We need a benchtop laser scanning fluorescence imager for protein and DNA labs. They photograph their gels now and lose the faint bands. Plan on 250 a year. It has to take gels and membranes up to 250 mm square, 75 x 25 mm slides, and standard microplates (127.76 x 85.48 mm, up to 20 mm tall with a cover on). The glowing layer can sit anywhere from 0 to 4 mm above the surface the sample lies on. The dyes come in four families: excited near 490, 520, 660 and 785 nm, glowing near 520, 565, 710 and 830 nm. I want pixels down to 25 µm, and a full-size gel at 200 µm in all four colours within 30 minutes.

Closed, it must fit in 850 mm wide, 800 mm deep and 500 mm high, with one metre of free height when it's open. Two people carry it, so 65 kg at most. People will press samples flat by hand, say 50 N on a fingertip. Opening it should take one hand and no more than 30 N, and whatever opens must stay where it's left. The lasers must be dead before it has opened 5 mm, even with one broken wire or one stuck contact. Buffer gets spilled, and everything is wiped with water or 70% ethanol. Rooms are 15 to 30 °C. It runs on 100 to 240 V through an ordinary C13 cord and talks to a PC over a USB type B cable.

We assemble and align in-house and have a small machine shop. Within reach are sheet metal, foundry, moulding, extrusion, spring, rubber, glass, coating, printing and electronics firms, plus the usual motion and optics catalogues.

**Design reasoning**

**What the scan time asks of the motion**

A 250 mm gel at 200 µm is 1,250 lines. The green dyes need a 520 nm laser, which lies inside the 518/22 band that the blue dyes glow in. Those two colours cannot be read together, so each line takes two sweeps: 2,500 in all. Thirty minutes leaves 0.72 s a sweep. At 500 mm/s a sweep takes 0.5 s, and turning round within 12 mm adds 0.1 s, so the scan takes about 25 minutes. The turn needs 0.5²/(2 × 0.012) = 10 m/s². That makes the moving mass the first thing to keep small.

**Move the light, not the sample**

A mirror scanner with one large lens has no heavy moving parts. To cover ±125 mm at ±20° its focal length must be about 340 mm. A 25 mm lens of the same aperture gathers (340/25)² = 185 times more light, and faint bands are the reason for the product. So a small lens travels close under the glass. Moving the bed instead would shake wet gels and need a second bed length of room.

Lasers and detectors could ride with the lens, but their block weighs about 2 kg and would need 20 N at every turn. I put it on the bridge, which only creeps from line to line. The beam runs along the head's travel, so motion changes its length and not its direction. The head keeps a 45° mirror, the objective and its focus drive: about 0.4 kg, or 4 N.

**Two axes with different drives**

The head runs on a 15 mm profile rail, pulled by a GT2 belt on a 20-tooth pulley. One turn is 40 mm, so 500 mm/s is 750 rpm. With friction I allow 8 N, or 51 mN m at 6.4 mm radius, from a motor that holds 260 mN m. A 5 µm linear encoder triggers the samples, so belt stretch does not reach the picture.

The same belt on the slow axis would move 0.2 mm a motor step. A Tr8 x 2 screw moves 0.01 mm, and its spring-loaded nut takes out the play. The bridge spans rails 438 mm apart. Two carriages, 80 mm apart, run beside the screw, next to the optics, which overhang that rail; one runs on the far rail. Both axes travel 278 mm between rubber stops, which leaves 14 mm beyond the gel at each end.

**Four colours through one lens**

Dichroics merge the four beams, which pass through a 4 mm hole in a mirror. The fluorescence returns 11 mm wide, and the rest of that mirror turns it to the detectors; the hole loses (4/11)² = 13%. Each channel has a band filter, a 25 mm lens and a 0.5 mm pinhole. Glow from the underside of the glass is 2.7 mm out of focus and arrives 2.7 × 11/25 = 1.2 mm wide, so the pinhole stops most of it.

The ten mirror holders turn on spigots and tilt on thin webs, all set from above with the optics cover off. An M4 x 0.5 screw moves the objective 7 mm: 4 mm for the samples and 3 mm for tolerances.

**A bed that can be pressed, wiped and changed**

The glass is 4 mm borosilicate over a 284 mm window. A 50 N fingertip of 10 mm radius gives 3 × 50/(2π × 4²) × 3.9 = 5.8 MPa. At 3 mm it would be 10.3 MPa, over the 7 MPa I allow. The glass lies on a silicone pad under foam, held by a screwed scale frame, so it is changed from above.

The raised rim is one piece with the deck, and foam seals close the joints at glass and frame. The shut lid leaves 24.2 mm above the glass.

**A lid that stays put and still opens lightly**

A drawer would need its own length free in front of the bench, so I use a rear-hinged lid. With the lid shut, two 120 N gas springs act 35 mm from the pivot and carry 8.3 N m; up to 2.9 N m of the lid's weight is left, by estimate. Friction hinges alone would have to hold 11 N m, and lifting against weight and friction would take 22/0.54 = 41 N. With the springs, four 1.5 N m hinges hold the lid, and lifting takes (6 + 2.9)/0.54 = 16 N, pulled square to the lid. Magnets in the two grips pull the foam gasket onto the rim and raise the first pull to an estimated 27 N.

A steel stiffener ties hinges and springs together, and two aluminium channels carry the hand's force back to it. A coded magnetic switch has two contacts, each for its own relay in the laser supply.

**Frame and cooling**

A steel tray on rubber feet carries four legs, a 10 mm aluminium base plate, four posts and the bed plate. The base plate separates the dark chamber from the bay with mains and controller. Its slot for the screw's nut joins the two, so a baffle at the fans and a hood over the floor vents keep the bay dark too. Two filtered fans blow into the bay. If half their 128 m³/h gets through, 150 W warms the air by 150/(0.33 × 64) = 7 K.

**How it is made at 250 a year**

- Fascia, top cover, lid, liner and grips: polyurethane cast in soft tools and painted. Steel moulds for covers 750 mm wide do not suit this volume. Castings scatter, so they get 1.5 mm of play, wide holes under heavy washers, or holes drilled in a jig.
- Tray, panels and brackets: cut and bent sheet, with press nuts.
- Plates, blocks and optics housing: milled 6061-T6, anodised, with rounded inside corners.
- Legs, posts, pinhole tubes and button: turned.
- Seals, pad and mat: die-cut.
- Bought: rails, motors, belt, hinges, gas springs, lasers, optics, detectors, supply, fans and inlet.

**Order of assembly**

The tray gets its legs, supply, fans and controller. The bridge is built aside with head, belt and optics, then joins the base plate, and this stage is lowered onto the legs. The fascia follows while both sides are open, then the bed plate, side panels and top cover. Glass and scale frame go in from above. The hinged stiffener goes on before the gas springs, lid shell, channels, liner and grip. The rear cover closes the body.

**Check against the brief**

- Samples: met. Travel is 278 mm for 250, and height is 24.2 mm for 20.
- Focus 0 to 4 mm: met, with 7 mm of travel.
- Four dye families: lasers at 488, 520, 658 and 784 nm and matching filters are in; sensitivity to be tested.
- 25 µm pixels: five half steps of the screw's motor and five encoder counts make 25 µm; line spacing and spot size to be tested. The beam is at most 4 mm wide, so a focus error of 0.1 mm adds 0.1 × 4/25 = 16 µm. The glass must therefore lie parallel to the travel within 0.1 mm, also to be tested.
- 30 minutes: 25 worked out; to be tested, as it needs the motor to keep its torque at 750 rpm.
- Size: met, 750 x 696 x 438 mm over grips and fan filters; about 890 mm high when open.
- Mass: met, 55 kg. There are no carrying handles, and the feet leave only 15 mm for fingers under the body, so it could be dropped or crush a finger. It needs handles before release; the grip for two people is to be tested.
- 50 N on the glass: met, 5.8 MPa.
- Lid: 27 N and holding at every angle are estimates, to be tested.
- Laser cut-off: the switch opens at 3 mm of lift, 3.4 mm at the front edge. Two contacts and two relays cover a single fault, but the relays aren't in the model yet. They must drop out within the 1.6 mm of lift that is left. To be tested.
- Spills and wiping: rim, seals and a kerb round the hinges are in; paint against ethanol to be tested.
- Room temperature: 7 K rise estimated for the bay, to be tested. The closed chamber has no fan; its rise from lasers, detectors and the belt's motor has yet to be worked out for a 30 °C room.
- Mains: met. The supply takes 85 to 264 V, and the C14 inlet fits the C13 cord.
- Data: the right panel has an opening for the USB type B socket, which still has to be drawn. At 25 µm the data is 20,000 × 4 × 16 = 1.3 Mbit/s, within full-speed USB.
- 250 a year: the processes are chosen for it; not costed.

Weak spots: blue and green on alternate sweeps double the scan time. The slow axis has no encoder and trusts its screw. The lid's front gives an estimated 0.7 mm of the gasket's 1.5 mm squeeze; if the 0.8 mm left lets light in, the lid's channels must be stiffer. With the lid shut, the gas springs' tubes overlap the liner's raised rear edge by about 0.1 mm, so that edge needs a chamfer before the tool is made. At 60° the gas springs are 144.9 mm long out of 145, so a slightly short one would stop the lid before the hinge blocks do. Springs a few millimetres longer must be chosen before release; shut, there is 11 mm to spare. The model does not yet have the carrying handles, the laser supply's relays, the USB socket, the longer springs or the chamfer on the liner's rear edge.

design.py (build123d, millimetres) builds the pieces and their assembly, and ends with product, the parts list, where each made piece names the folder of its shop programs. Its other words: bodies: what moves as one, the first standing still; joins: how the copies of a body hold; joints: a tree, each at 0 in the pose drawn; flexible: thin and springy; stops: copies that meet at the end of a range; loops: pins that close a linkage; couples: gears, screws, belts and cables; followers: pushed along until they touch; springs: their two ends; order: each copy with the way it comes from, and how far; show: about six seconds of the product at work; beside: lies by the product; bends: pressed aside as the other moves; carries: the load of its use; yearly: how many are made in a year; spec: the ratings, loads, sizes and flows of such a product; harnesses: wires and cables with their ends, holds and runs, cut to length. Part 1 of 4:

FILE: design.py
"""Flatbed laser scanning fluorescence imager: four lasers, four detectors, a field of 250 x 250."""

from dataclasses import dataclass
from functools import cache
from math import cos, hypot, pi, radians, sin, sqrt, tan

from build123d import *


UP, DOWN, FRONT, BACK, LEFT, RIGHT = (0, 0, 1), (0, 0, -1), (0, -1, 0), (0, 1, 0), (-1, 0, 0), (1, 0, 0)
ABOVE, BELOW = (Align.CENTER, Align.CENTER, Align.MIN), (Align.CENTER, Align.CENTER, Align.MAX)
CUT = Mode.SUBTRACT
PITCH = {2: 0.4, 3: 0.5, 4: 0.7, 5: 0.8, 8: 1.25, 12: 1}  # metric coarse threads, and the lid switch's M12 x 1
CLEAR = {2: 2.4, 3: 3.4, 4: 4.5, 5: 5.5, 8: 9}  # their clearance holes
CAP_HEAD = {2: 3.8, 3: 5.5, 4: 7, 5: 8.5, 8: 13}  # ISO 4762
SINK = 2.24  # countersunk head over thread diameter, ISO 10642
JOGGLE_RUN = 1 / tan(radians(30))  # run over rise of a step in sheet


def grid(xs, ys, z=0):
    return [(x, y, z) for x in xs for y in ys]


def about(middle, half):
    return middle - half, middle + half


def row(middle, pitch, count):
    return [middle + pitch * (k - (count - 1) / 2) for k in range(count)]


def level(points, z):
    return [(p[0], p[1], z) for p in points]


def square(pitch, z=0):
    return grid(about(0, pitch / 2), about(0, pitch / 2), z)


def shifted(points, x, y, z):
    return [(p[0] + x, p[1] + y, z) for p in points]


def upright(xs, y, zs):
    return [(x, y, z) for x in xs for z in zs]


def facing(points, way=UP, lift=0):
    return [Plane(p, z_dir=way).offset(lift).location for p in points]


def slab(xs, ys, zs, mode=Mode.ADD):
    """A box between the given faces."""
    with Locations((min(xs), min(ys), min(zs))):
        Box(*[max(span) - min(span) for span in (xs, ys, zs)], align=Align.MIN, mode=mode)


def panel(xs, ys, radius=0, mode=Mode.ADD):
    """A rectangle between the given edges."""
    size = max(xs) - min(xs), max(ys) - min(ys)
    with Locations((sum(xs) / 2, sum(ys) / 2)):
        RectangleRounded(*size, radius, mode=mode) if radius else Rectangle(*size, mode=mode)


@dataclass
class Holes:
    """Like holes: their mouths, diameter and depth, and the way that their face looks."""

    mouths: list
    d: float
    depth: float
    up: tuple = UP
    kind: str = "drill"  # drill, ream, tap, blind ream or blind tap
    sink: float = 0  # countersink's diameter
    bore: tuple = ()  # counterbore's diameter and depth

    def places(self, lift=0):
        """Where screws seat, over a piece of the given thickness."""
        return facing(self.mouths, self.up, lift - (self.bore[1] if self.bore else 0))

    def backs(self):
        """Where screws seat that come from the far side."""
        return facing(self.mouths, -Vector(self.up), self.depth)

    def cut(self):
        with Locations(*facing(self.mouths, self.up)):
            Cylinder(self.d / 2, self.depth, align=BELOW, mode=CUT)
            if self.kind == "blind tap":
                Cylinder((self.d - PITCH[self.d]) / 2, self.depth + 2 * PITCH[self.d], align=BELOW, mode=CUT)
            if self.sink:
                Cone(self.d / 2, self.sink / 2, (self.sink - self.d) / 2, align=BELOW, mode=CUT)
            if self.bore:
                Cylinder(self.bore[0] / 2, self.bore[1], align=BELOW, mode=CUT)


# Body: y = 0 is the fascia's upper band
HALF, DEPTH = 375, 675
BOTTOM, SEAM, DECK, TOP = 15, 365, 375, 438
WALL, GAP, EDGE = 5, 0.5, 3  # cast wall, shut line, edge radius
NOSE, TAIL = 40, 8  # radii at the front and back of hood and lid
FASCIA_DEPTH, FACE_Y, CHIN_Y = 88, 22, 58
BAND_Z, STEP_Z, CHIN_Z, CREASE = 309, 284, 83, 8
HOOD_X, LEDGE_Y = -115, 498
NOTCH_Y = 557  # back of the lid's notch in the ledge
BOSS, INSERT_D, INSERT_L = 12, 5, 8  # bosses with cast-in M4 inserts
LIP, LIP_H, CAST_PLAY = 2.5, 5, 1.5  # light traps behind the seams, and room for the castings' scatter
FLOAT_D, WIDE_WASHER = 6.5, (12, 4.3, 0, 1.6)  # where metal is screwed to a casting: a wide hole under a heavy washer DIN 7349 M4

# Grips and the raised bezel round them
GRIP_X, GRIP_Y, GRIP_Z, GRIP_R = (-36, 371), (-12, 79), (350, 396), 5
BEZEL, BEZEL_R, BEZEL_SLOPE = 16, 20, 20
SCOOP = [(-15, GRIP_Y[0]), (60, 26), (275, 26), (350, GRIP_Y[0])]
SCOOP_Z = (358, 387)
GRIP_SCREWS = grid((-22, 355), (69,), DECK)
DECK_SCREWS = grid((-88,), (68, 298, 476), DECK) + grid((354,), (298, 476), DECK) + [(123, 505, DECK)]

# Sample bed
BED_X, BED_Y = 123, 299
RIM, RIM_R, RIM_W, RIM_H, RIM_EDGE = (340, 346), 16, 6, 4, 2
SILL_W, SILL_T, SILL_SEAL, SCALE_PLAY = 5, 3, (-RIM_W - GAP, -RIM_W - 4.5), 1  # inside the rim the deck ends in a sill, which the scale frame seals on
WINDOW, WINDOW_R, SCALE_T, SCALE_SCREW = 284, 6, 8, 153
FIELD, TICK_PITCH, TICK_W, TICK_DEPTH, TICK_START = 250, 5, 0.3, 0.3, 144
TICKS = [(at, (6, 4)[k % 2]) for k, at in enumerate(row(0, TICK_PITCH, FIELD // TICK_PITCH + 1))]  # place and length
GLASS, GLASS_T, GLASS_R = 296, 4, 5
PAD_T, SEAL_T, SEAL_SET = 1, 3, 2.2  # the glass lies on a silicone pad, under soft closed-cell silicone foam, free and squeezed
MAT, MAT_T, MAT_AT = 280, 2, (0, 840)  # it keeps membranes flat, and lies behind the imager until it is needed
REBATE, REBATE_R, REBATE_DEPTH = GLASS + 1, GLASS_R + 1, PAD_T + GLASS_T + SEAL_SET
GUTTER, GUTTER_DEPTH = (CAST_PLAY, -RIM_W - SILL_W - CAST_PLAY), SEAL_SET + SILL_T
SEAL = (REBATE - GAP, REBATE - GAP, REBATE_R), (WINDOW + GAP, WINDOW + GAP, WINDOW_R)

# Lid, drawn shut
LID_OPEN, LID_MOST = 25, 60  # degrees
LID_X, LID_Z, LID_BACK, LID_WALL = (HOOD_X + 2, HALF), DECK + 1, 492, 4
LID_MID = sum(LID_X) / 2
TONGUE_X, TONGUE_BACK, LINER_BACK = about(LID_MID, 185), 550, 540
PIVOT_Y, PIVOT_Z = 533, 420
GROOVE_W, GROOVE_DEPTH, RECESS_DEPTH, RECESS_SLOPE = 12, 7.5, 11, 15
FOAM_W, FOAM_T = 11, 6  # soft open-cell polyurethane, 4 kPa when squeezed by a quarter
RECESS, RECESS_R = (310, 316), 12
LID_GRIP_SCREWS = level(GRIP_SCREWS + [(LID_MID - 230, 55)], LID_Z)
LINER_SCREWS = grid(about(LID_MID, 230), (230, 418), LID_Z) + grid(about(LID_MID, 168), (497,), LID_Z)
SWITCH_AT, SWITCH_D, SWITCH_Z, MAGNET = (-80, 50), 12, (-36, 4), (12, 5)  # coded safety switch under the deck, set by its thread to open at 3 of lift, and its magnet
CATCH_AT, CATCH, SKIN = (LID_MID, 55), (20, 3), 2  # a magnet under the skin of each grip draws the lid onto its gasket

# Friction hinges and gas springs in the lid's tongue
HINGES, HINGE_L, HINGE_T, KNUCKLE, HINGE_HOLE, HINGE_SPLIT, HINGE_PIN = row(LID_MID, 80, 4), 50, 6, 6.5, 15, 31, 6
HINGE_X = HINGES[-1] - LID_MID
STIFF_T, STIFF_FRONT, STIFF_WAIST, STIFF_TAIL, JOGGLE_Y, JOGGLE = 5, 395, 470, 16, 499, 10
STIFF_Z = PIVOT_Z + KNUCKLE - JOGGLE  # underside of the stiffener's low part
STIFF_ROWS, SPARS, SPAR, SPAR_Y = (407, 470), about(LID_MID, 100), (25, 20, 3), (49, 479)  # two channels carry the hinges' torque to the front of the lid
STIFF_SCREWS, SPAR_ROOTS, SPAR_SCREWS = grid((LID_MID,), STIFF_ROWS, STIFF_Z), grid(SPARS, STIFF_ROWS, STIFF_Z - SPAR[2]), grid(SPARS, (60, 235), STIFF_Z - SPAR[2])
BLOCK_T, LUG_W, LUG_Y, LUG_TOP = 10, 10, -7, 27
KERB_HALF, KERB_Y, KERB_H = HINGE_X + HINGE_L / 2 + WALL, PIVOT_Y + LUG_Y - WALL, 4  # keeps spills out of the deck's holes for the hinges
BLOCK_H = round(PIVOT_Z - SEAM + KNUCKLE * cos(radians(LID_MOST)) - STIFF_TAIL * sin(radians(LID_MOST)), 2)  # the stiffener's tail lands on it
STRUT_FOOT, STRUT_HEAD, STRUT_PIN, STRUT_EYE, STRUT_WASHER, EAR_W = (PIVOT_Y - 1, 385), (418, 406.5), (6, 10), 16, 1.6, 24
STRUT_X, EAR_X = HINGE_X + LUG_W / 2 + STRUT_PIN[1] / 2, HINGE_X + LUG_W / 2 + STRUT_PIN[1]
BLOCK_FEET = grid(about(0, 18), (KNUCKLE + BLOCK_T / 2,)) + [(0, -1, 0)]

# Front controls
BUTTON_X, BUTTON_Z, BUTTON_D, RING_D = -309, 108, 27, 33
BUTTON_PROUD, BUTTON_TRAVEL, BUTTON_BOARD_Y, BUTTON_BORE, BUTTON_COLLAR = 1, 1, 51, 17, 30
RING_BORE, RING_FLANGE, TACT_H, TACT_TRAVEL = 27.15, (39, 20), 5, 0.25  # the ring guides the cap over its own diameter
BUTTON_SKIRT = FACE_Y - BUTTON_BOARD_Y + BUTTON_TRAVEL
BUTTON_PLAY, BUTTON_CLICK, BUTTON_PAD = 0.3, 0.7, 2  # a rubber pad in the cap works the switch and takes up the overtravel
BUTTON_FLOOR = FACE_Y - BUTTON_BOARD_Y + TACT_H + BUTTON_PLAY + BUTTON_PAD
LIGHTS, LIGHT_PITCH, LIGHTS_X, LIGHTS_Z, PIPE_D, PIPE_L = 16, 10.2, -247, 353.5, 3, 14.5
STATUS_BOARD_Y, STATUS_DROP = 16, 10
USB_Y, USB_Z, USB_HOLE = 655, 83.5, (14, 14)

# Boards: size and screw holes
PCB_T, BOARD_HOLE = 1.6, {3: 3.2, 4: 5}
CONTROLLER, CONTROLLER_HOLES = (160, 110), grid((-73, 55), about(0, 48))
SCAN_BOARD, SCAN_BOARD_HOLES = (164, 110), grid(about(0, 70), about(0, 45))
BUTTON_BOARD, BUTTON_BOARD_HOLES = (68, 50), grid(about(0, 27), (0,))
STATUS_BOARD, STATUS_BOARD_HOLES = (180, 32), grid(row(0, 83, 3), (-6,))
CONTROLLER_AT, STANDOFF_L, SCAN_BOARD_Y, SCAN_STANDOFF_L = (291, 613), 60, 117, 10

# The nets of the boards' sockets, by pin
LINK_PINS = "+24V", "GND", "LASER_5V", "GND", "LINK_A", "LINK_B"
PANEL_PINS = "+5V", "GND", "DATA", "CLOCK", "LATCH", "BUTTON", "RING"
HOME_PINS, FAN_PINS, LID_PINS, COILS = ("24V_AUX", "GND", "HOME"), ("24V_AUX", "FAN"), ("24V_AUX", "LID_A", "LID_B", "GND"), ("B1", "B2", "A2", "A1")
FOCUS_PINS, ENCODER_PINS = ("24V_AUX", "GND", "FOCUS"), ("+5V", "GND", "ENC_AP", "ENC_AN", "ENC_BP", "ENC_BN")
DETECTOR_PINS = [("+5VA", "GND", f"GAIN{k}", f"SIG{k}", f"RET{k}") for k in range(1, 5)]

# Tray and panels
TRAY_T, TRAY_HALF, TRAY_WALL, TRAY_LIP, TRAY_LIP_HALF = 1.5, 371, 130, 25, 345
FLOOR, REAR = BOTTOM + TRAY_T, DEPTH - TRAY_T
PANEL_T, FLANGE, PANEL_SCREW_X, CLINCH_D = 2, 25, 360, 5.4
PANEL_FLOOR_Y, PANEL_REAR_Z, REAR_LAP = (130, 380, 630), (105, 160, 335), 12
PEG_Z, PEG_D, PEG_L, PANEL_Y = 330, 8, 6, FASCIA_DEPTH + 1  # each side panel hooks on a peg of the fascia and swings in
FASCIA_X, FASCIA_FOOT_Z, FASCIA_LUG_Y, FASCIA_LUG_T = 330, 29, 68, 8  # the fascia is screwed to the tray's lip, and by two lugs to the base plate
LEGS, POSTS = grid(about(0, 285), (125, 530)), grid(about(BED_X, 178), (70, 560))
POST_D, POST_CHAMFER, POST_THREAD = 25, 1, 20
SUPPLY_AT, SUPPLY_HOLES, SUPPLY_ROW, SUPPLY_PITCH, SUPPLY_SCREWS = (-200, 480), grid(about(0, 38.5), about(0, 58.5)), 12, 9.5, (71, 17)
INLET_X, INLET_Z, INLET_CUT, INLET_SCREW = -280, 75, (27.5, 47.5), 20  # IEC 60320 C14 module
INLET_T, INLET_DEPTH, INLET_TAB, ROCKER_AT, ROCKER_TILT = 3, 24, 8, 14, 9
INLET_TABS = {"L": (-4, 17.5), "N": (4, 17.5), "PE": (0, -11.5)}
EARTH_X, EARTH_Z, EARTH_WASHER = (-225, -200), 60, 0.5  # the inlet's earth has a stud of its own
BOND_X, BOND_Y, BOND_REAR, BOND_Z, LUG_T, BOND_TAB = 335, 520, 600, 160, 0.8, 8  # earth leads from the tray to the side panels and the rear cover
FAN, FAN_T, FAN_X, FAN_Z, FAN_SCREW = 80, 25, (-40, 60), 72, 71.5
FAN_FILTER = 86, 9, 2.5  # side, depth and thickness under the screws
GRILLE_D, GRILLE_PITCH, GRILLE_COUNT = 6, 9, 7
BAFFLE_X, BAFFLE_Y, BAFFLE_TOP, BAFFLE_FOOT = (-95, 115), 610, 116, 20
BAFFLE_SCREWS = grid(row(sum(BAFFLE_X) / 2, 170, 2), (BAFFLE_Y - 12,))
VENT, VENT_PITCH, VENT_COUNT, VENT_AT = (50, 5), (60, 12), (6, 6), (10, 260)
VENTS = grid(*map(row, VENT_AT, VENT_PITCH, VENT_COUNT))
VENT_HOOD, VENT_HOOD_H, STANDOFF_D = (440, 150), 16, 4.2
VENT_HOOD_SCREWS = grid(*map(about, VENT_AT, (190, 55)))
TIE, TIE_MOUNT = (22, 5, 3.5), (12, 4.5)
ROUTES = {  # the tray's bridges for cable ties: x, y and the way that the cable runs
    "supply": grid((-100, 30, 160), (570,)), "fans": grid((120,), (628,)), "stage": grid((240,), (490,), 90) + grid((180, 65, -50, -165, -280), (385,)),
    "front": grid((320,), (490, 360, 230), 90) + grid((240, 110, -20, -140, -260), (165,)),
}
TIES = sum(ROUTES.values(), [])

# Stage
PLATE_T, PLATE_R, PLATE_THREAD, BASE_Z = 10, 8, 9, 247
BASE_X, BASE_Y, BASE_NOSE = about(0, 370), (102, 668), (about(0, 348), (52, 120))  # the plate parts the scan chamber from the ventilated bay
BED_PLATE_X, BED_PLATE_Y = (-104, 366), (36, 580)
LEG_L, POST_L = BASE_Z - PLATE_T - FLOOR, SEAM - PLATE_T - BASE_Z
RAIL_L, RAIL_W, RAIL_H, RAIL_PITCH, RAIL_HOLES, RAIL_BORE = 320, 15, 10, 40, 8, (6, 4.5)  # miniature profile rail 15
CARRIAGE_L, CARRIAGE_H, CARRIAGE_HOLES = 42, 16, (10, 12.5)
TRAVEL = (RAIL_L - CARRIAGE_L) / 2
BUFFER_D, BUFFER_H = 15, 15
BUFFER = (RAIL_L + BUFFER_D) / 2
Y_SPREAD = RAIL_PITCH  # the rail beside the lead screw has two carriages, this far from the middle
Y_RAIL_L = RAIL_L + 2 * Y_SPREAD
RAIL_X, SENSOR_OFF, SENSOR_X, SENSOR_H, SENSOR_SCREWS = (-122, 316), 21, (-4, 21), 11, (0, 7)
Y_CARRIAGES = grid(RAIL_X[:1], about(0, Y_SPREAD)) + grid(RAIL_X[1:], (0,))
BRIDGE_Z, BRIDGE_X, BRIDGE_Y = BASE_Z + CARRIAGE_H + PLATE_T, (-316, 338), (-62, 85)
SCREW_X, SCREW_DROP, SCREW_L, LEAD = -85, 28, 360, 2  # Tr8 x 2
NUT_Y, NUT_BLOCK, NUT_CIRCLE, NUT_FLANGE = -40, (26, 20), 19, 4
BEARING, JOURNAL_L = (5, 16, 5), 8  # 625, on the screw's turned end
SLOT_W, SLOT_L = 30, 316
MOUNT_W, BEARING_BLOCK_W, MOUNT_T, MOUNT_SCREW = 46, 34, 12, 7
MOTOR_Y, BEARING_Y = BED_Y + NUT_Y + 186, BED_Y + NUT_Y - 168  # middles of the two mounts
NEMA17, NEMA17_HOLES, NEMA17_PILOT, SHAFT_IN = 42.3, 31, 22, 6
X_MOTOR_L, Y_MOTOR_L = 34, 48
Y_SENSOR_AT, X_SENSOR_AT = (RAIL_X[0] - SENSOR_OFF, BED_Y + Y_SPREAD + 158), (BED_X - 158, SENSOR_OFF)
Y_CHAIN_X, Y_CHAIN, X_CHAIN_Y, X_CHAIN = -335, ((15, 10), (24, 15), 28), -52, ((10, 7), (15, 10), 28)  # inside, outside and radius
CHAIN_MOUTH, CHAIN_RUN = 40, 96  # both ends stand abreast at mid-travel, this far from the loop
Y_CARRIER_Z = BASE_Z + Y_CHAIN[1][1] + 2 * Y_CHAIN[2] - BRIDGE_Z
CHAIN_SCREWS, CHAIN_TIE, CHAIN_TONGUE, CHAIN_TAB = (-5, -13), -24, 2, 12
BASE_TIES = [(Y_SENSOR_AT[0], Y_SENSOR_AT[1] + 24, 90)]
BRIDGE_TIES = grid((10, -100), (X_CHAIN_Y,)) + [(-120, SENSOR_OFF, 0)]
CABLE_HOLES, CABLE_HOLE_D = [(Y_CHAIN_X + 12, BED_Y + 115), (Y_SENSOR_AT[0], Y_SENSOR_AT[1] + 47)], 24

# Belt drive, GT2, on the bridge: z = 0 is the bridge's top, y = 0 the beam
HEAD_X, HEAD_HALF, HEAD_T, HEAD_WALL, HEAD_TOP = (-16, 44), 32, 6.5, 8, 61.5
TEETH, BELT_PITCH, BELT_W, BELT_T, BELT_Z, PULLEY_X = 20, 2, 6, 0.63, 26, (-80, 320)
PULLEY_SCREW = 8
PULLEY_R = TEETH * BELT_PITCH / (2 * pi) - 0.254
BELT_Y = HEAD_HALF + BELT_T + PULLEY_R
HAT_T, HAT_L, HAT_HALF, HAT_H, HAT_FOOT, HAT_SLOT, HAT_SCREWS = 2, 44, 27, 36, 45, 4, grid(about(0, 12), about(0, 37))
IDLER_POST_D, IDLER_POST_L, SHIM = 16, 21, (7, 5.1, 0, 0.5)  # a shim at each side bears on the idler's inner rings
IDLER_PIN = 5, 10.1  # a shoulder of 10 is made 0 to 0.25 long
CLAMP, CLAMP_X, CLAMP_SCREW, CLAMP_GROOVE = (19, 20, 4), 14, 6, (6.4, 0.5)
CLAMP_TEETH, TOOTH = row(0, BELT_PITCH, 9), (5.5, 1.5, 1.25)  # slots that take the belt's teeth
ENCODER_AT, ENCODER_L, CARRIER_T, CARRIER_X, CARRIER_Z = (4, -24.5), 28, 1.5, (20, 44), 67
CARRIER_TIE, TAIL_Y, TAIL_W = (-32, -30), -40, 6  # a tail of the chain's bracket holds the encoder's cable beside the beam, and its hook keeps the tie on

# Head and focus
HEAD_Z = CARRIAGE_H + HEAD_T
PRISM = 15
BEAM_Z = HEAD_Z + PRISM / 2
LENS_D, LENS_BORE, APERTURE, LENS_T, LENS_RADII = 12.5, 12.6, 11, 5.7, (11.38, 89.92)  # achromat f 25
FOCUS, FOCUS_PITCH, FOCUS_X, SLIDE_Z, SLIDE_H, SLIDE_HOLES = 3.5, 0.5, 32, 42, 8, 30
OBJECTIVE_SEAT, FOCUS_SENSOR_AT = 4.2, (16, 40)
ARM_X, ARM_Y, ARM_T, ARM_LEG, ARM_STOP, STOP_L = (-10, 40), (-10, 34), 7, (20, 6, 32), (16, 28), 10
ARM_Z = HEAD_TOP + FOCUS
SLIDE_RAIL, SLIDE_BORE, SLIDE_TAPS = (7, 4.8), (4.2, 2.3), grid(about(0, 4), about(0, 6), SLIDE_H)  # miniature profile rail 7
NEMA8, NEMA8_L, NEMA8_HOLES, NEMA8_PILOT, FOCUS_SCREW_L = 20, 28, 16, (15, 1.5), 27
FOCUS_NUT, FOCUS_NUT_FLANGE, FOCUS_FLOAT, FOCUS_PIN, FOCUS_PIN_Y = (6, 5), (18, 1.5), 0.6, (2.5, 8), 6
FOCUS_SPRING = dict(wire=0.6, outer=8, active_coils=4, free_length=20, fitted_length=ARM_Z - HEAD_Z - NEMA8_L - NEMA8_PILOT[1])
BUTTON_SPRING = dict(wire=0.6, outer=16, active_coils=2, free_length=16, fitted_length=TACT_H + BUTTON_PLAY + BUTTON_PAD)

# Optics block
OPTICS_X, OPTICS_L, OPTICS_Y, OPTICS_H, OPTICS_FLOOR, COVER_T = -227, 170, (-35, 85), 45, 10, 2
COVER_BACK = 60  # the galleries open from above while the board stays on its shelf behind them
GALLERY, GALLERY_R, RETURN_Y = 30, 7, 35
STATIONS = row(OPTICS_X, GALLERY, 5)  # 784, 658, 520 and 488 nm, then the pierced mirror
GALLERIES = [(about(OPTICS_X, 2.5 * GALLERY), about(y, GALLERY / 2)) for y in (0, RETURN_Y)] + [(about(STATIONS[4], GALLERY / 2), (-GALLERY / 2, RETURN_Y + GALLERY / 2))]
LASER_D, LASER_L, LASER_SEAT, LASER_PORT, CLEAN_UP_T, FILTER_Y, FILTER_T = 12, 40, 18.5, 6, 3, 52.5, 5
LASER_X = [x + 0.33 * (3 - k) for k, x in enumerate(STATIONS[:4])]  # each dichroic that a beam passes shifts it back toward the axis
HOLDER_D, HOLDER_H, HOLDER_STEP, HOLDER_FOOT, HOLDER_FACE, MIRROR = 26, 14, 5, 4, 2, (20, 18, 1)
SPIGOT, SPIGOT_FIT, SLIT, WEB, KEY_R, KEY_W = (8, 9), 7.97, 3, 0.8, 11, 3
TILT_AT, LOCK_AT = (-8.5, 3.2), (-8.5, -3.2)
HOLDERS = [Pos(x, y, OPTICS_FLOOR) * Rot(0, 0, turn) for y, turns in ((0, (-45, -45, -45, -45, 45)), (RETURN_Y, (45, 45, 45, 45, 225))) for x, turn in zip(STATIONS, turns)]  # the coated faces look along x
MIRROR_Z, MIRROR_HOLE = OPTICS_FLOOR + HOLDER_H - HOLDER_STEP, 4
TUBE_L, TUBE_BORE_L, PINHOLE = 21.6, 17.7, 0.5
FILTER_BORE, DETECTOR, DETECTOR_FLANGE = 10, (22, 45), (26, 3)
OPTICS_SCREWS, OPTICS_DOWELS = grid(about(OPTICS_X, 45), (-25, 68)), grid((OPTICS_X,), (-25, 68))
COVER_SCREWS, SHELF_SCREWS = [grid(about(OPTICS_X, 78), ys, OPTICS_H) for ys in ((-28, 55), (66, 80))]
DETECTOR_SCREWS = grid(about(0, 7), (-17,))

# Holes of the milled pieces
RAIL_SCREWS, Y_RAIL_SCREWS = row(0, RAIL_PITCH, RAIL_HOLES), row(0, RAIL_PITCH, RAIL_HOLES + 2)
Y_CARRIAGE_SCREWS = [p for x, y, _ in Y_CARRIAGES for p in grid(about(x, CARRIAGE_HOLES[1]), about(y, CARRIAGE_HOLES[0]))]

HOLDER_HOLES = dict(
    foot=Holes(grid((6.5,), about(0, 6.5), HOLDER_FOOT), 3.6, HOLDER_FOOT),
    tilt=Holes([(*TILT_AT, HOLDER_H)], 3, HOLDER_H - HOLDER_FOOT - SLIT, kind="tap"),
    lock=Holes([(*LOCK_AT, HOLDER_H)], CLEAR[2], HOLDER_H - HOLDER_FOOT - 1, bore=(4.2, 3.5)),
    thread=Holes([(*LOCK_AT, HOLDER_FOOT)], 2, HOLDER_FOOT, kind="tap"),
)

BASE_HOLES = dict(
    rails=Holes(shifted(grid(RAIL_X, Y_RAIL_SCREWS), 0, BED_Y, 0), 3, 6, kind="blind tap"),
    sensor=Holes(grid(Y_SENSOR_AT[:1], [Y_SENSOR_AT[1] - s for s in SENSOR_SCREWS]), 3, 6, kind="blind tap"),
    chain=Holes(grid((Y_CHAIN_X,), [BED_Y + CHAIN_MOUTH - s for s in CHAIN_SCREWS]), 3, 6.5, kind="blind tap"),
    buffers=Holes(grid(RAIL_X[:1], about(BED_Y, BUFFER + Y_SPREAD)), 4, PLATE_T, kind="tap"),
    fascia=Holes(grid(about(0, FASCIA_X), (FASCIA_LUG_Y,)), 4, PLATE_THREAD, kind="blind tap"),
    mounts=Holes(grid(about(SCREW_X, MOUNT_SCREW), (MOTOR_Y, BEARING_Y)), CLEAR[5], PLATE_T),
    legs=Holes(LEGS, CLEAR[8], PLATE_T, sink=8 * SINK),
    posts=Holes(POSTS, CLEAR[8], PLATE_T),
)
BED_HOLES = dict(
    deck=Holes(level(DECK_SCREWS + GRIP_SCREWS, 0), 4, PLATE_THREAD, kind="blind tap"),
    scale=Holes(shifted(square(2 * SCALE_SCREW), BED_X, BED_Y, 0), 4, 7, kind="blind tap"),
    hinges=Holes([p for x in HINGES for p in shifted(BLOCK_FEET, x, PIVOT_Y, 0)], CLEAR[5], PLATE_T),
    posts=Holes(POSTS, CLEAR[8], PLATE_T, sink=8 * SINK),
    switch=Holes([(*SWITCH_AT, 0)], SWITCH_D, PLATE_T, kind="tap"),
)
BRIDGE_HOLES = dict(
    rail=Holes(shifted(grid(RAIL_SCREWS, (0,)), BED_X, 0, 0), 3, 6, kind="blind tap"),
    sensor=Holes(grid([X_SENSOR_AT[0] + s for s in SENSOR_SCREWS], X_SENSOR_AT[1:]), 3, 6, kind="blind tap"),
    chain=Holes(grid([BED_X + CHAIN_MOUTH + s for s in CHAIN_SCREWS], (X_CHAIN_Y,)), 3, 6.5, kind="blind tap"),
    buffers=Holes(grid(about(BED_X, BUFFER), (0,)), 4, PLATE_T, kind="tap"),
    bracket=Holes(shifted(HAT_SCREWS, PULLEY_X[0], BELT_Y, 0), 4, PLATE_THREAD, kind="blind tap"),
    idler=Holes([(PULLEY_X[1], BELT_Y, 0)], CLEAR[4], PLATE_T),
    carriages=Holes(Y_CARRIAGE_SCREWS, CLEAR[3], PLATE_T, bore=(6.5, 3.5)),
    nut=Holes(grid(about(SCREW_X, MOUNT_SCREW), (NUT_Y,)), CLEAR[5], PLATE_T),
    optics=Holes(OPTICS_SCREWS, 5, PLATE_T, kind="tap"),
    dowels=Holes(OPTICS_DOWELS, 3.98, PLATE_T, kind="ream"),
)
OPTICS_HOLES = dict(
    cover=Holes(COVER_SCREWS + SHELF_SCREWS, 3, 8, kind="blind tap"),
    feet=Holes(level(OPTICS_SCREWS, OPTICS_H), CLEAR[5], OPTICS_H, bore=(10, 8)),
    dowels=Holes(OPTICS_DOWELS, 4.15, 8, DOWN, "blind ream"),
    spigots=Holes(grid(STATIONS, (0, RETURN_Y)), SPIGOT[0], OPTICS_FLOOR, DOWN, "ream"),
    holders=Holes(level([tuple((place * Pos(p)).position) for place in HOLDERS for p in HOLDER_HOLES["foot"].mouths], 0), 3, OPTICS_FLOOR, DOWN, "tap"),
    keys=Holes(level([tuple((place * Pos(KEY_R, 0)).position) for place in HOLDERS], 0), 2, OPTICS_FLOOR, DOWN),
    lasers=Holes(grid(LASER_X, OPTICS_Y[:1], BEAM_Z), LASER_PORT, -OPTICS_Y[0] - GALLERY / 2, FRONT, bore=(LASER_D + 0.05, LASER_SEAT)),
    grubs=Holes(grid(LASER_X, (-27,), OPTICS_H), 3, OPTICS_H - BEAM_Z, kind="tap"),
    channels=Holes(grid(STATIONS[:4], OPTICS_Y[1:], BEAM_Z), APERTURE, OPTICS_Y[1] - RETURN_Y - GALLERY / 2, BACK, bore=(LENS_BORE, OPTICS_Y[1] - FILTER_Y)),
    detectors=Holes([(x + u, OPTICS_Y[1], BEAM_Z + v) for x in STATIONS[:4] for u, v, _ in DETECTOR_SCREWS], 3, 8, BACK, "blind tap"),
    beam=Holes([(OPTICS_X + OPTICS_L / 2, 0, BEAM_Z)], 13, (OPTICS_L - 5 * GALLERY) / 2, RIGHT),
)
HEAD_HOLES = dict(
    carriage=Holes(grid(about(0, CARRIAGE_HOLES[0]), about(0, CARRIAGE_HOLES[1]), HEAD_Z), CLEAR[3], HEAD_T),
    encoder=Holes(grid(about(ENCODER_AT[0], 8), ENCODER_AT[1:], HEAD_Z), CLEAR[3], HEAD_T),
    motor=Holes(shifted(square(NEMA8_HOLES), FOCUS_X, 0, CARRIAGE_H), CLEAR[2], HEAD_T, DOWN, bore=(4.2, 2)),
    stop=Holes([(*ARM_STOP, HEAD_TOP)], 3, 9, kind="blind tap"),
    sensor=Holes(upright(FOCUS_SENSOR_AT[:1], HEAD_HALF, [FOCUS_SENSOR_AT[1] + s for s in SENSOR_SCREWS]), 3, HEAD_WALL, BACK, "tap"),
    slide=Holes([(0, HEAD_HALF, z) for z in about(SLIDE_Z, SLIDE_HOLES / 2)], 2, HEAD_WALL, BACK, "tap"),
    clamp=Holes([(CLAMP_X, HEAD_HALF, z) for z in about(BELT_Z, CLAMP_SCREW)], 3, 5, BACK, "blind tap"),
    carrier=Holes(grid(about(sum(CARRIER_X) / 2, 6), (-HEAD_HALF,), HEAD_Z - HEAD_T / 2), 3, 6, FRONT, "blind tap"),
)
ARM_LEG_Y = HEAD_HALF - HEAD_WALL - SLIDE_H - ARM_LEG[1]
ARM_HOLES = dict(
    lens=Holes([(0, 0, ARM_Z)], APERTURE, ARM_T, DOWN, bore=(LENS_BORE, OBJECTIVE_SEAT)),
    nut=Holes([(FOCUS_X, 0, ARM_Z + ARM_T)], FOCUS_NUT[0] + FOCUS_FLOAT, ARM_T),
    pin=Holes([(FOCUS_X, FOCUS_PIN_Y, ARM_Z + ARM_T)], FOCUS_PIN[0] - 0.02, ARM_T, kind="ream"),
    stop=Holes([(*ARM_STOP, ARM_Z + ARM_T)], CLEAR[4], ARM_T, bore=(7.5, ARM_T + 2 * FOCUS - STOP_L)),
    slide=Holes([(x, ARM_LEG_Y, SLIDE_Z + z) for z, x, _ in SLIDE_TAPS], CLEAR[2], ARM_LEG[1], FRONT),
)
FOCUS_NUT_HOLE = Holes([(0, FOCUS_PIN_Y, FOCUS_NUT_FLANGE[1])], FOCUS_PIN[0] + FOCUS_FLOAT, FOCUS_NUT_FLANGE[1])
CLAMP_HOLES = dict(screws=Holes(grid((0,), about(0, CLAMP_SCREW), CLAMP[2]), CLEAR[3], CLAMP[2]))
BLOCK_HOLES = dict(
    leaf=Holes(grid(about(0, HINGE_HOLE), (KNUCKLE,), PIVOT_Z - SEAM - HINGE_HOLE), 5, BLOCK_T, FRONT, "tap"),
    feet=Holes(BLOCK_FEET, 5, 12, DOWN, "blind tap"),
    strut=Holes([(LUG_W / 2, STRUT_FOOT[0] - PIVOT_Y, STRUT_FOOT[1] - SEAM)], 5, LUG_W, RIGHT, "tap"),
)

# The screw's three blocks lie about its axis, z; y points up
NUT_BLOCK_TOP = SCREW_DROP + PLATE_T + CARRIAGE_H
MOUNT_TAPS = Holes(grid(about(0, MOUNT_SCREW), (SCREW_DROP,), -MOUNT_T / 2), 5, 12, BACK, "blind tap")
MOTOR_MOUNT_HOLES = dict(pilot=Holes([(0, 0, 0)], NEMA17_PILOT + 0.1, MOUNT_T), motor=Holes(square(NEMA17_HOLES), CLEAR[3], MOUNT_T), feet=MOUNT_TAPS)
BEARING_BLOCK_HOLES = dict(seat=Holes([(0, 0, 0)], 13.5, MOUNT_T, bore=(BEARING[1] + 0.03, BEARING[2])), feet=MOUNT_TAPS)  # the bearing is set in retaining compound
NUT_BLOCK_HOLES = dict(
    barrel=Holes([(0, 0, 0)], 10.5, NUT_BLOCK[1]),
    flange=Holes(square(NUT_CIRCLE / sqrt(2)), 3, 8, kind="blind tap"),
    feet=Holes(grid(about(0, MOUNT_SCREW), (NUT_BLOCK_TOP,), -NUT_BLOCK[1] / 2), 5, 12, BACK, "blind tap"),
)
STIFFENER_HOLES = dict(
    leaves=Holes([(x, PIVOT_Y - HINGE_HOLE, PIVOT_Z + KNUCKLE) for hinge in HINGES for x in about(hinge, HINGE_HOLE)], 5, STIFF_T, DOWN, "tap"),
    left=Holes([(LID_MID - EAR_X, *STRUT_HEAD)], 5, STIFF_T, RIGHT, "tap"),
    right=Holes([(LID_MID + EAR_X, *STRUT_HEAD)], 5, STIFF_T, LEFT, "tap"),
    shell=Holes(level(STIFF_SCREWS + SPAR_ROOTS, STIFF_Z), 4.8, STIFF_T, DOWN),
)
SPAR_HOLES = Holes([(y, 0, 0) for x, y, _ in SPAR_SCREWS + SPAR_ROOTS if x == SPARS[0]], FLOAT_D, SPAR[2], DOWN)
DECK_HOLES = Holes(DECK_SCREWS, CLEAR[4], DECK - SEAM, sink=4 * SINK), Holes(level(GRIP_SCREWS, DECK - WALL), CLEAR[4], DECK - WALL - SEAM)  # drilled in a jig once the casting has shrunk
DECK_GRIP_HOLES = (Holes(GRIP_SCREWS, CLEAR[4], WALL, sink=4 * SINK),)
SCALE_HOLES = Holes(square(2 * SCALE_SCREW, SCALE_T), CLEAR[4], SCALE_T, sink=4 * SINK)

# Holes in sheet
CONTROLLER_POSTS = shifted(CONTROLLER_HOLES, *CONTROLLER_AT, BOTTOM)
TRAY_HOLES = dict(
    legs=Holes(level(LEGS, BOTTOM), CLEAR[8], TRAY_T, DOWN),
    panels=Holes(grid(about(0, PANEL_SCREW_X), PANEL_FLOOR_Y, BOTTOM), CLEAR[4], TRAY_T, DOWN),
    posts=Holes(CONTROLLER_POSTS, CLEAR[4], TRAY_T, DOWN),
    baffle=Holes(level(BAFFLE_SCREWS, BOTTOM), CLEAR[4], TRAY_T, DOWN),
    hood=Holes(level(VENT_HOOD_SCREWS, BOTTOM), CLEAR[3], TRAY_T, DOWN),
    fascia=Holes(upright(about(0, FASCIA_X), FASCIA_DEPTH, (FASCIA_FOOT_Z,)), FLOAT_D, TRAY_T, FRONT),
    supply=Holes(shifted(SUPPLY_HOLES, *SUPPLY_AT, BOTTOM), CLEAR[3], TRAY_T, DOWN),
    corners=Holes(upright(about(0, PANEL_SCREW_X), DEPTH, PANEL_REAR_Z[:1]), CLEAR[4], TRAY_T, BACK),
    inlet=Holes(upright(about(INLET_X, INLET_SCREW), DEPTH, (INLET_Z,)), CLEAR[3], TRAY_T, BACK),
    earth=Holes(upright(EARTH_X, DEPTH, (EARTH_Z,)), 4, TRAY_T, BACK),
    bonds=Holes(grid((BOND_X, -BOND_X), (BOND_Y,), FLOOR) + [(-BOND_X, BOND_REAR, FLOOR)], 4, TRAY_T),
    fans=Holes([p for x in FAN_X for p in upright(about(x, FAN_SCREW / 2), DEPTH, about(FAN_Z, FAN_SCREW / 2))], GRILLE_D, TRAY_T, BACK),
    grilles=Holes([p for x in FAN_X for p in upright(row(x, GRILLE_PITCH, GRILLE_COUNT), DEPTH, row(FAN_Z, GRILLE_PITCH, GRILLE_COUNT))], GRILLE_D, TRAY_T, BACK),
)
PANEL_HOLES = {
    side: dict(
        floor=Holes(grid((side * PANEL_SCREW_X,), PANEL_FLOOR_Y, FLOOR + PANEL_T), CLINCH_D, PANEL_T),
        rear=Holes(upright((side * PANEL_SCREW_X,), REAR - PANEL_T, PANEL_REAR_Z), CLINCH_D, PANEL_T, FRONT),
        bond=Holes([(side * PANEL_SCREW_X, BOND_Y, FLOOR + PANEL_T)], 4, PANEL_T),
    )
    for side in (-1, 1)
}
REAR_HOLES = Holes(upright(about(0, PANEL_SCREW_X), DEPTH, PANEL_REAR_Z[1:]), CLEAR[4], TRAY_T, BACK)
REAR_BOND = Holes([(-BOND_X, REAR, BOND_Z)], 4, TRAY_T, FRONT)
BONDS = TRAY_HOLES["bonds"], PANEL_HOLES[1]["bond"], PANEL_HOLES[-1]["bond"], REAR_BOND
BAFFLE_HOLES = Holes(level(BAFFLE_SCREWS, FLOOR + TRAY_T), CLINCH_D, TRAY_T)
VENT_HOOD_HOLES = Holes(level(VENT_HOOD_SCREWS, FLOOR + VENT_HOOD_H), STANDOFF_D, TRAY_T)
HAT_HOLES = Holes(square(NEMA17_HOLES, HAT_H), CLEAR[3], HAT_T, DOWN)
X_CARRIER_HOLES = Holes(grid([CHAIN_MOUTH + s for s in CHAIN_SCREWS], (X_CHAIN_Y,), CARRIER_Z), CLEAR[3], CARRIER_T, DOWN)
Y_CARRIER_HOLES = Holes(grid((Y_CHAIN_X,), [CHAIN_MOUTH - s for s in CHAIN_SCREWS], Y_CARRIER_Z), CLEAR[3], COVER_T, DOWN)
STANDOFF_HOLES = Holes(shifted(SCAN_BOARD_HOLES, OPTICS_X, SCAN_BOARD_Y, OPTICS_H), STANDOFF_D, COVER_T, DOWN)

# Faces of the cast-in inserts
FASCIA_INSERTS = TRAY_HOLES["fascia"].mouths
BOARD_INSERTS = [(BUTTON_X + u, BUTTON_BOARD_Y, BUTTON_Z + v) for u, v, _ in BUTTON_BOARD_HOLES] + [(LIGHTS_X + u, STATUS_BOARD_Y, LIGHTS_Z - STATUS_DROP + v) for u, v, _ in STATUS_BOARD_HOLES]
LID_INSERTS = level(LID_GRIP_SCREWS + LINER_SCREWS, LID_Z + LID_WALL) + level(STIFF_SCREWS + SPAR_ROOTS, STIFF_Z + STIFF_T) + level(SPAR_SCREWS, STIFF_Z)
LIGHT_PIPES = upright(row(LIGHTS_X, LIGHT_PITCH, LIGHTS), 0, (LIGHTS_Z,))
GRIP_BACK = 33  # behind this the grips are thin plates


# Cast covers, drawn where they stand
def hump(xs, ys, zs, front, back, edge=EDGE):
    """A block whose top is rounded at the front and the back."""
    with BuildPart() as block:
        with BuildSketch(Plane.YZ.offset(xs[0])) as side:
            panel(ys, zs)
            fillet(side.vertices().group_by(Axis.Y)[-1].sort_by(Axis.X)[0], front)
            fillet(side.vertices().group_by(Axis.X)[-1].sort_by(Axis.Y)[-1], back)
        extrude(amount=xs[1] - xs[0])
        if edge:
            fillet([e for end in block.faces().filter_by(Axis.X) for e in end.edges() if e.center().Z > zs[0] + GAP], edge)
    return block.part


def bezel(zs):
    """The slice of the raised surround of the grips that lies between two heights."""
    with BuildPart() as surround:
        with BuildSketch(Plane.XZ) as outline:
            panel((GRIP_X[0] - BEZEL, GRIP_X[1]), (GRIP_Z[0] - BEZEL, GRIP_Z[1] + BEZEL))
            fillet(outline.vertices().group_by(Axis.X)[0], BEZEL_R)
        extrude(amount=-GRIP_Y[0], taper=BEZEL_SLOPE)
        extrude(outline.sketch, -LID_WALL)
        slab(about(0, HALF), GRIP_Y, zs, Mode.INTERSECT)
    return surround.part


def grip_block(zs=(BOTTOM, TOP), play=0):
    """The slice of both grips that lies between two heights; with play, their room."""
    with BuildPart() as block:
        slab((GRIP_X[0] - play, GRIP_X[1] + play), (GRIP_Y[0], GRIP_BACK + play), (GRIP_Z[0] - play, GRIP_Z[1] + play))
        fillet(block.edges().filter_by(Axis.Y).group_by(Axis.X)[0], EDGE + play)
        slab(about(0, HALF), GRIP_Y, zs, Mode.INTERSECT)
    return block.part


def grip_plate(play=0):
    """The part of the lower grip that lies in the deck."""
    with BuildPart() as plate:
        slab((GRIP_X[0] - play, GRIP_X[1] + play), (0, GRIP_Y[1] + play), (DECK - WALL, DECK))
        fillet(plate.edges().filter_by(Axis.Z).group_by(Axis.Y)[-1], GRIP_R + play)
    return plate.part


def fascia_profile(wall=0):
    top, back = SEAM - GAP + wall, FASCIA_DEPTH + wall
    with BuildSketch(Plane.YZ) as profile:
        Polygon((0, top), (0, BAND_Z), (FACE_Y, STEP_Z), (FACE_Y, CHIN_Z), (CHIN_Y, BOTTOM), (back, BOTTOM), (back, top), align=None)
        fillet([v for v in profile.vertices() if v.X < FASCIA_DEPTH and v.Y < GRIP_Z[0]], CREASE)
        if wall:
            offset(amount=-wall)
    return profile.sketch


def make_fascia():
    with BuildPart() as fascia:
        extrude(fascia_profile(), HALF, both=True)
        fillet([e for end in fascia.faces().filter_by(Axis.X) for e in end.edges() if e.center().Y < FASCIA_DEPTH - GAP and e.center().Z < GRIP_Z[0]], EDGE)
        with BuildPart(mode=CUT):
            extrude(fascia_profile(WALL), HALF - WALL, both=True)
            for side, (x, y, z) in zip((-1, 1), FASCIA_INSERTS):
                slab(about(x, BOSS / 2), (0, y), (BOTTOM, z + BOSS / 2), CUT)
                slab((x - side * BOSS, side * HALF), (0, FASCIA_LUG_Y + BOSS), (BASE_Z, BASE_Z + FASCIA_LUG_T), CUT)
                slab((side * (HALF - FLANGE - LIP), side * HALF), (0, y), about(PEG_Z, BOSS / 2), CUT)
                slab(about(side * (HALF - FLANGE - LIP), LIP / 2), (0, y), (BASE_Z, SEAM - PLATE_T - CAST_PLAY), CUT)
            with Locations(*facing(BOARD_INSERTS, BACK)):
                Cylinder(BOSS / 2, BUTTON_BOARD_Y, align=BELOW, mode=CUT)
            for board, size in ((BUTTON_PCB, BUTTON_BOARD), (STATUS_PCB, STATUS_BOARD)):  # shrouds keep the lamps' light out of the chamber
                with BuildSketch(board):
                    RectangleRounded(*size, EDGE)
                    Rectangle(size[0] - 2 * LIP, size[1] - 2 * LIP, mode=CUT)
                extrude(amount=BUTTON_BOARD_Y, mode=CUT)
        for x in about(0, FASCIA_X):
            slab(about(x, FLOAT_D / 2), (FASCIA_LUG_Y - FLOAT_D / 2, FASCIA_DEPTH), (BASE_Z, BASE_Z + FASCIA_LUG_T), CUT)
        with Locations(*facing(upright(about(0, PANEL_SCREW_X), FASCIA_DEPTH, (PEG_Z,)), BACK)):
            Cone(PEG_D / 2, PEG_D / 2 - GAP, PEG_L, align=ABOVE)
        for side in (-1, 1):  # light traps behind the side panels' shut lines
            slab(about(side * (HALF - FLANGE - LIP), LIP / 2), (FASCIA_DEPTH, PANEL_Y + LIP_H), (BASE_Z, SEAM - PLATE_T - CAST_PLAY))
        add(bezel((BAND_Z, SEAM - GAP)))
        add(grip_block(play=GAP), mode=CUT)
        Holes(FASCIA_INSERTS + BOARD_INSERTS, INSERT_D, INSERT_L, BACK).cut()
        Holes(LIGHT_PIPES, PIPE_D + 0.06, WALL, FRONT).cut()
        Holes([(BUTTON_X, FACE_Y, BUTTON_Z)], RING_D + 0.4, WALL, FRONT).cut()
    return fascia.part


def rim_edge(out):
    """The outline that lies so far outside the bed's rim."""
    return RIM[0] + 2 * out, RIM[1] + 2 * out, RIM_R + out


def rim_band(outer, inner):
    with BuildSketch() as band:
        RectangleRounded(*rim_edge(outer))
        RectangleRounded(*rim_edge(inner), mode=CUT)
    return band.sketch


def light_traps(zs, root=0, mode=Mode.ADD):
    """The top cover's lips behind panels, rear cover and fascia; a root joins them to its wall."""
    flank, rear, front = HALF - PANEL_T - CAST_PLAY, REAR - CAST_PLAY, WALL + CAST_PLAY
    for side in (-1, 1):
        slab((side * (flank - LIP), side * (flank + root)), (FASCIA_DEPTH + BOSS, DEPTH - BOSS), zs, mode)
    slab(about(0, TRAY_LIP_HALF), (rear - LIP, rear + root), zs, mode)
    slab((front - HALF, GRIP_X[0] - GAP), (front - root, front + LIP), zs, mode)
    slab((front - root - HALF, front + LIP - HALF), (front - root, FASCIA_DEPTH - PANEL_T), zs, mode)


def make_top_cover(drilled=DECK_HOLES):
    """Hood, deck, the bed's rim and the rear ledge in one."""
    inner, notch, under = HALF - WALL, about(LID_MID, (TONGUE_X[1] - TONGUE_X[0]) / 2 + 2), DECK - WALL
    with BuildPart() as cover:
        slab((HOOD_X - NOSE, HALF), (0, NOTCH_Y), (SEAM, DECK))
        fillet([e for e in cover.edges() if e.center().Z > SEAM], EDGE)
        add(hump((-HALF, HOOD_X), (0, DEPTH), (SEAM, TOP), NOSE, TAIL))
        add(hump((HOOD_X - NOSE, HALF), (LEDGE_Y, DEPTH), (SEAM, TOP), TAIL, TAIL))
        with BuildPart(mode=CUT):
            slab(about(0, inner), (WALL, DEPTH - WALL), (SEAM, under))
            add(hump((-inner, HOOD_X - WALL), (WALL, DEPTH - WALL), (SEAM, TOP - WALL), NOSE - WALL, TAIL - WALL, 0))
            add(hump((HOOD_X - NOSE, inner), (LEDGE_Y + WALL, DEPTH - WALL), (SEAM, TOP - WALL), TAIL - WALL, TAIL - WALL, 0))
            slab((notch[0] - WALL, notch[1] + WALL), (LEDGE_Y, NOTCH_Y + WALL), (under, TOP), CUT)
            light_traps((SEAM, TOP), PANEL_T, CUT)
            with BuildSketch(Plane.XY.offset(SEAM)):  # seats on the bed plate
                panel((GRIP_X[0] - WALL, inner), (WALL, GRIP_Y[1] + WALL))
                panel(about(BED_X, RIM[0] / 2 + WALL), about(BED_Y, RIM[1] / 2 + WALL), RIM_R + WALL)
                with Locations(*level(DECK_SCREWS, 0)):
                    Circle(BOSS - EDGE)
            extrude(amount=WALL, mode=CUT)
        add(bezel((SEAM, DECK)))
        add(grip_block(play=GAP), mode=CUT)
        add(grip_plate(GAP), mode=CUT)
        slab(notch, (LEDGE_Y, NOTCH_Y), (DECK, TOP), CUT)
        slab(about(LID_MID, KERB_HALF), (KERB_Y, NOTCH_Y), (DECK, DECK + KERB_H))
        with BuildSketch(Plane.XY.offset(SEAM)):
            panel(about(BED_X, RIM[0] / 2), about(BED_Y, RIM[1] / 2), RIM_R)
            for x in HINGES:
                panel(about(x, HINGE_L / 2 + CAST_PLAY), (PIVOT_Y + LUG_Y - CAST_PLAY, PIVOT_Y + KNUCKLE + BLOCK_T + CAST_PLAY), 1)
        extrude(amount=DECK + KERB_H - SEAM, mode=CUT)
        sill = Plane((BED_X, BED_Y, SEAM - GUTTER_DEPTH))
        with BuildPart() as rim:
            extrude(sill * rim_band(0, -RIM_W), DECK + RIM_H - sill.origin.Z)
            fillet(rim.edges().group_by(Axis.Z)[-1], RIM_EDGE)
            extrude(sill * rim_band(0, -RIM_W - SILL_W), SILL_T)
        light_traps((SEAM - LIP_H, SEAM))
        for holes in drilled:
            holes.cut()
    return cover.part

def make_deck_grip(drilled=DECK_GRIP_HOLES):
    with BuildPart() as grip:
        add([grip_block((BOTTOM, DECK)), grip_plate()])
        fillet(grip.faces().sort_by(Axis.Y)[0].edges(), EDGE / 2)
        with BuildSketch(Plane.XY.offset(SCOOP_Z[0])):
            Polygon(*SCOOP[::-1], align=None)
        extrude(amount=DECK - SCOOP_Z[0], mode=CUT)
        Holes([(*CATCH_AT, DECK - SKIN)], CATCH[0] + 0.2, CATCH[1]).cut()
        for holes in drilled:
            holes.cut()
    return grip.part


def make_lid_shell():
    with BuildPart() as lid:
        add(hump(LID_X, (0, LID_BACK), (LID_Z, TOP), NOSE, LID_WALL + 1))
        add(hump(TONGUE_X, (STIFF_FRONT, TONGUE_BACK), (LID_Z, TOP), TAIL, TAIL))
        with BuildPart(mode=CUT):
            add(hump((LID_X[0] + LID_WALL, LID_X[1] - LID_WALL), (LID_WALL, LID_BACK - LID_WALL), (LID_Z, TOP - LID_WALL), NOSE - LID_WALL, 1, 0))
            add(hump((TONGUE_X[0] + LID_WALL, TONGUE_X[1] - LID_WALL), (STIFF_FRONT, TONGUE_BACK - LID_WALL), (LID_Z, TOP - LID_WALL), 1, TAIL - LID_WALL, 0))
            with Locations(*LID_INSERTS):
                Cylinder(BOSS / 2, TOP - LID_Z, align=ABOVE, mode=CUT)
        add(bezel((LID_Z, TOP)))
        add(grip_block(play=GAP), mode=CUT)
        with BuildSketch(Plane.YZ):  # the heel clears the deck as the lid swings
            Polygon((LINER_BACK, LID_Z), (TONGUE_BACK, LID_Z), (TONGUE_BACK, LID_Z + WALL), align=None)
        extrude(amount=HALF, both=True, mode=CUT)
        slab(about(LID_MID, KERB_HALF + 2), (PIVOT_Y, TONGUE_BACK), (LID_Z, TOP - LID_WALL), CUT)
        Holes(LID_INSERTS, INSERT_D, INSERT_L, DOWN).cut()
    return lid.part


def make_lid_grip():
    with BuildPart() as grip:
        add(grip_block((LID_Z, TOP)))
        fillet(grip.faces().sort_by(Axis.Y)[0].edges(), EDGE / 2)
        slab((LID_X[0] + LID_WALL + GAP, LID_X[1] - LID_WALL - GAP), (LID_WALL + GAP, GRIP_Y[1]), (LID_Z, LID_Z + LID_WALL))
        with BuildSketch(Plane.XY.offset(LID_Z)):
            Polygon(*SCOOP[::-1], align=None)
        extrude(amount=SCOOP_Z[1] - LID_Z, mode=CUT)
        for at, (d, height) in ((SWITCH_AT, MAGNET), (CATCH_AT, CATCH)):
            with Locations((*at, LID_Z)):
                Cylinder(d / 2 + EDGE, SKIN + height, align=ABOVE)
            Holes([(*at, LID_Z + SKIN + height)], d + 0.2, height).cut()
        Holes(LID_GRIP_SCREWS, CLEAR[4], LID_WALL, DOWN, sink=4 * SINK).cut()
    return grip.part


def make_lid_liner():
    inset, bed = LID_WALL + GAP, Plane((BED_X, BED_Y, LID_Z))
    with BuildPart() as liner:
        with BuildSketch(Plane.XY.offset(LID_Z)):
            panel((LID_X[0] + inset, LID_X[1] - inset), (GRIP_Y[1] + GAP, LID_BACK - inset))
            panel((TONGUE_X[0] + inset, TONGUE_X[1] - inset), (STIFF_FRONT, LINER_BACK))
            panel(about(LID_MID, KERB_HALF + 2), (KERB_Y - 2, LINER_BACK), mode=CUT)
        extrude(amount=LID_WALL)
        with BuildSketch(bed):
            RectangleRounded(*rim_edge((GROOVE_W - RIM_W) / 2 + LID_WALL))
        extrude(amount=GROOVE_DEPTH + LID_WALL)
        with BuildSketch(bed):
            RectangleRounded(RECESS[0] + 2 * LID_WALL, RECESS[1] + 2 * LID_WALL, RECESS_R + LID_WALL)
        extrude(amount=RECESS_DEPTH + LID_WALL, taper=RECESS_SLOPE)
        with BuildSketch(bed):
            RectangleRounded(*RECESS, RECESS_R)
        extrude(amount=RECESS_DEPTH, taper=RECESS_SLOPE, mode=CUT)
        extrude(bed * rim_band(*about(-RIM_W / 2, -GROOVE_W / 2)), GROOVE_DEPTH, mode=CUT)
        Holes(LINER_SCREWS, CLEAR[4], LID_WALL, DOWN, sink=4 * SINK).cut()
    return liner.part


# Sample bed, each piece about the bed's middle
def make_scale_frame():
    with BuildPart() as frame:
        with BuildSketch():
            RectangleRounded(*rim_edge(-RIM_W - SCALE_PLAY))
            RectangleRounded(WINDOW, WINDOW, WINDOW_R, mode=CUT)
        extrude(amount=SCALE_T)
        with BuildSketch(Plane.XY.offset(SCALE_T)):
            for at, length in TICKS:
                panel((-TICK_START, -TICK_START - length), about(at, TICK_W / 2))
                panel(about(at, TICK_W / 2), (TICK_START, TICK_START + length))
        extrude(amount=-TICK_DEPTH, mode=CUT)
        SCALE_HOLES.cut()
    return frame.part


def make_bed_glass():
    with BuildPart() as glass:
        with BuildSketch():
            RectangleRounded(GLASS, GLASS, GLASS_R)
        extrude(amount=GLASS_T)
    return glass.part


def make_die_cut(thickness, outer, inner=None):
    with BuildPart() as sheet:
        with BuildSketch():
            RectangleRounded(*outer)
            if inner:
                RectangleRounded(*inner, mode=CUT)
        extrude(amount=thickness)
    return sheet.part


DIE_CUT = {  # thickness, outline and window
    "Lid gasket": (FOAM_T, *map(rim_edge, about(-RIM_W / 2, -FOAM_W / 2))), "Sill seal": (SEAL_T, *map(rim_edge, SILL_SEAL)),
    "Glass seal": (SEAL_T, *SEAL), "Glass pad": (PAD_T, *SEAL), "Mat": (MAT_T, (MAT, MAT, WINDOW_R)),
}


# Sheet metal, bent at one thickness
def bent(plane, thickness, *points):
    """A sheet's section along its middle line."""
    with BuildSketch(plane) as section:
        with BuildLine():
            FilletPolyline(*points, radius=1.5 * thickness)
        trace(line_width=thickness)
    return section.sketch
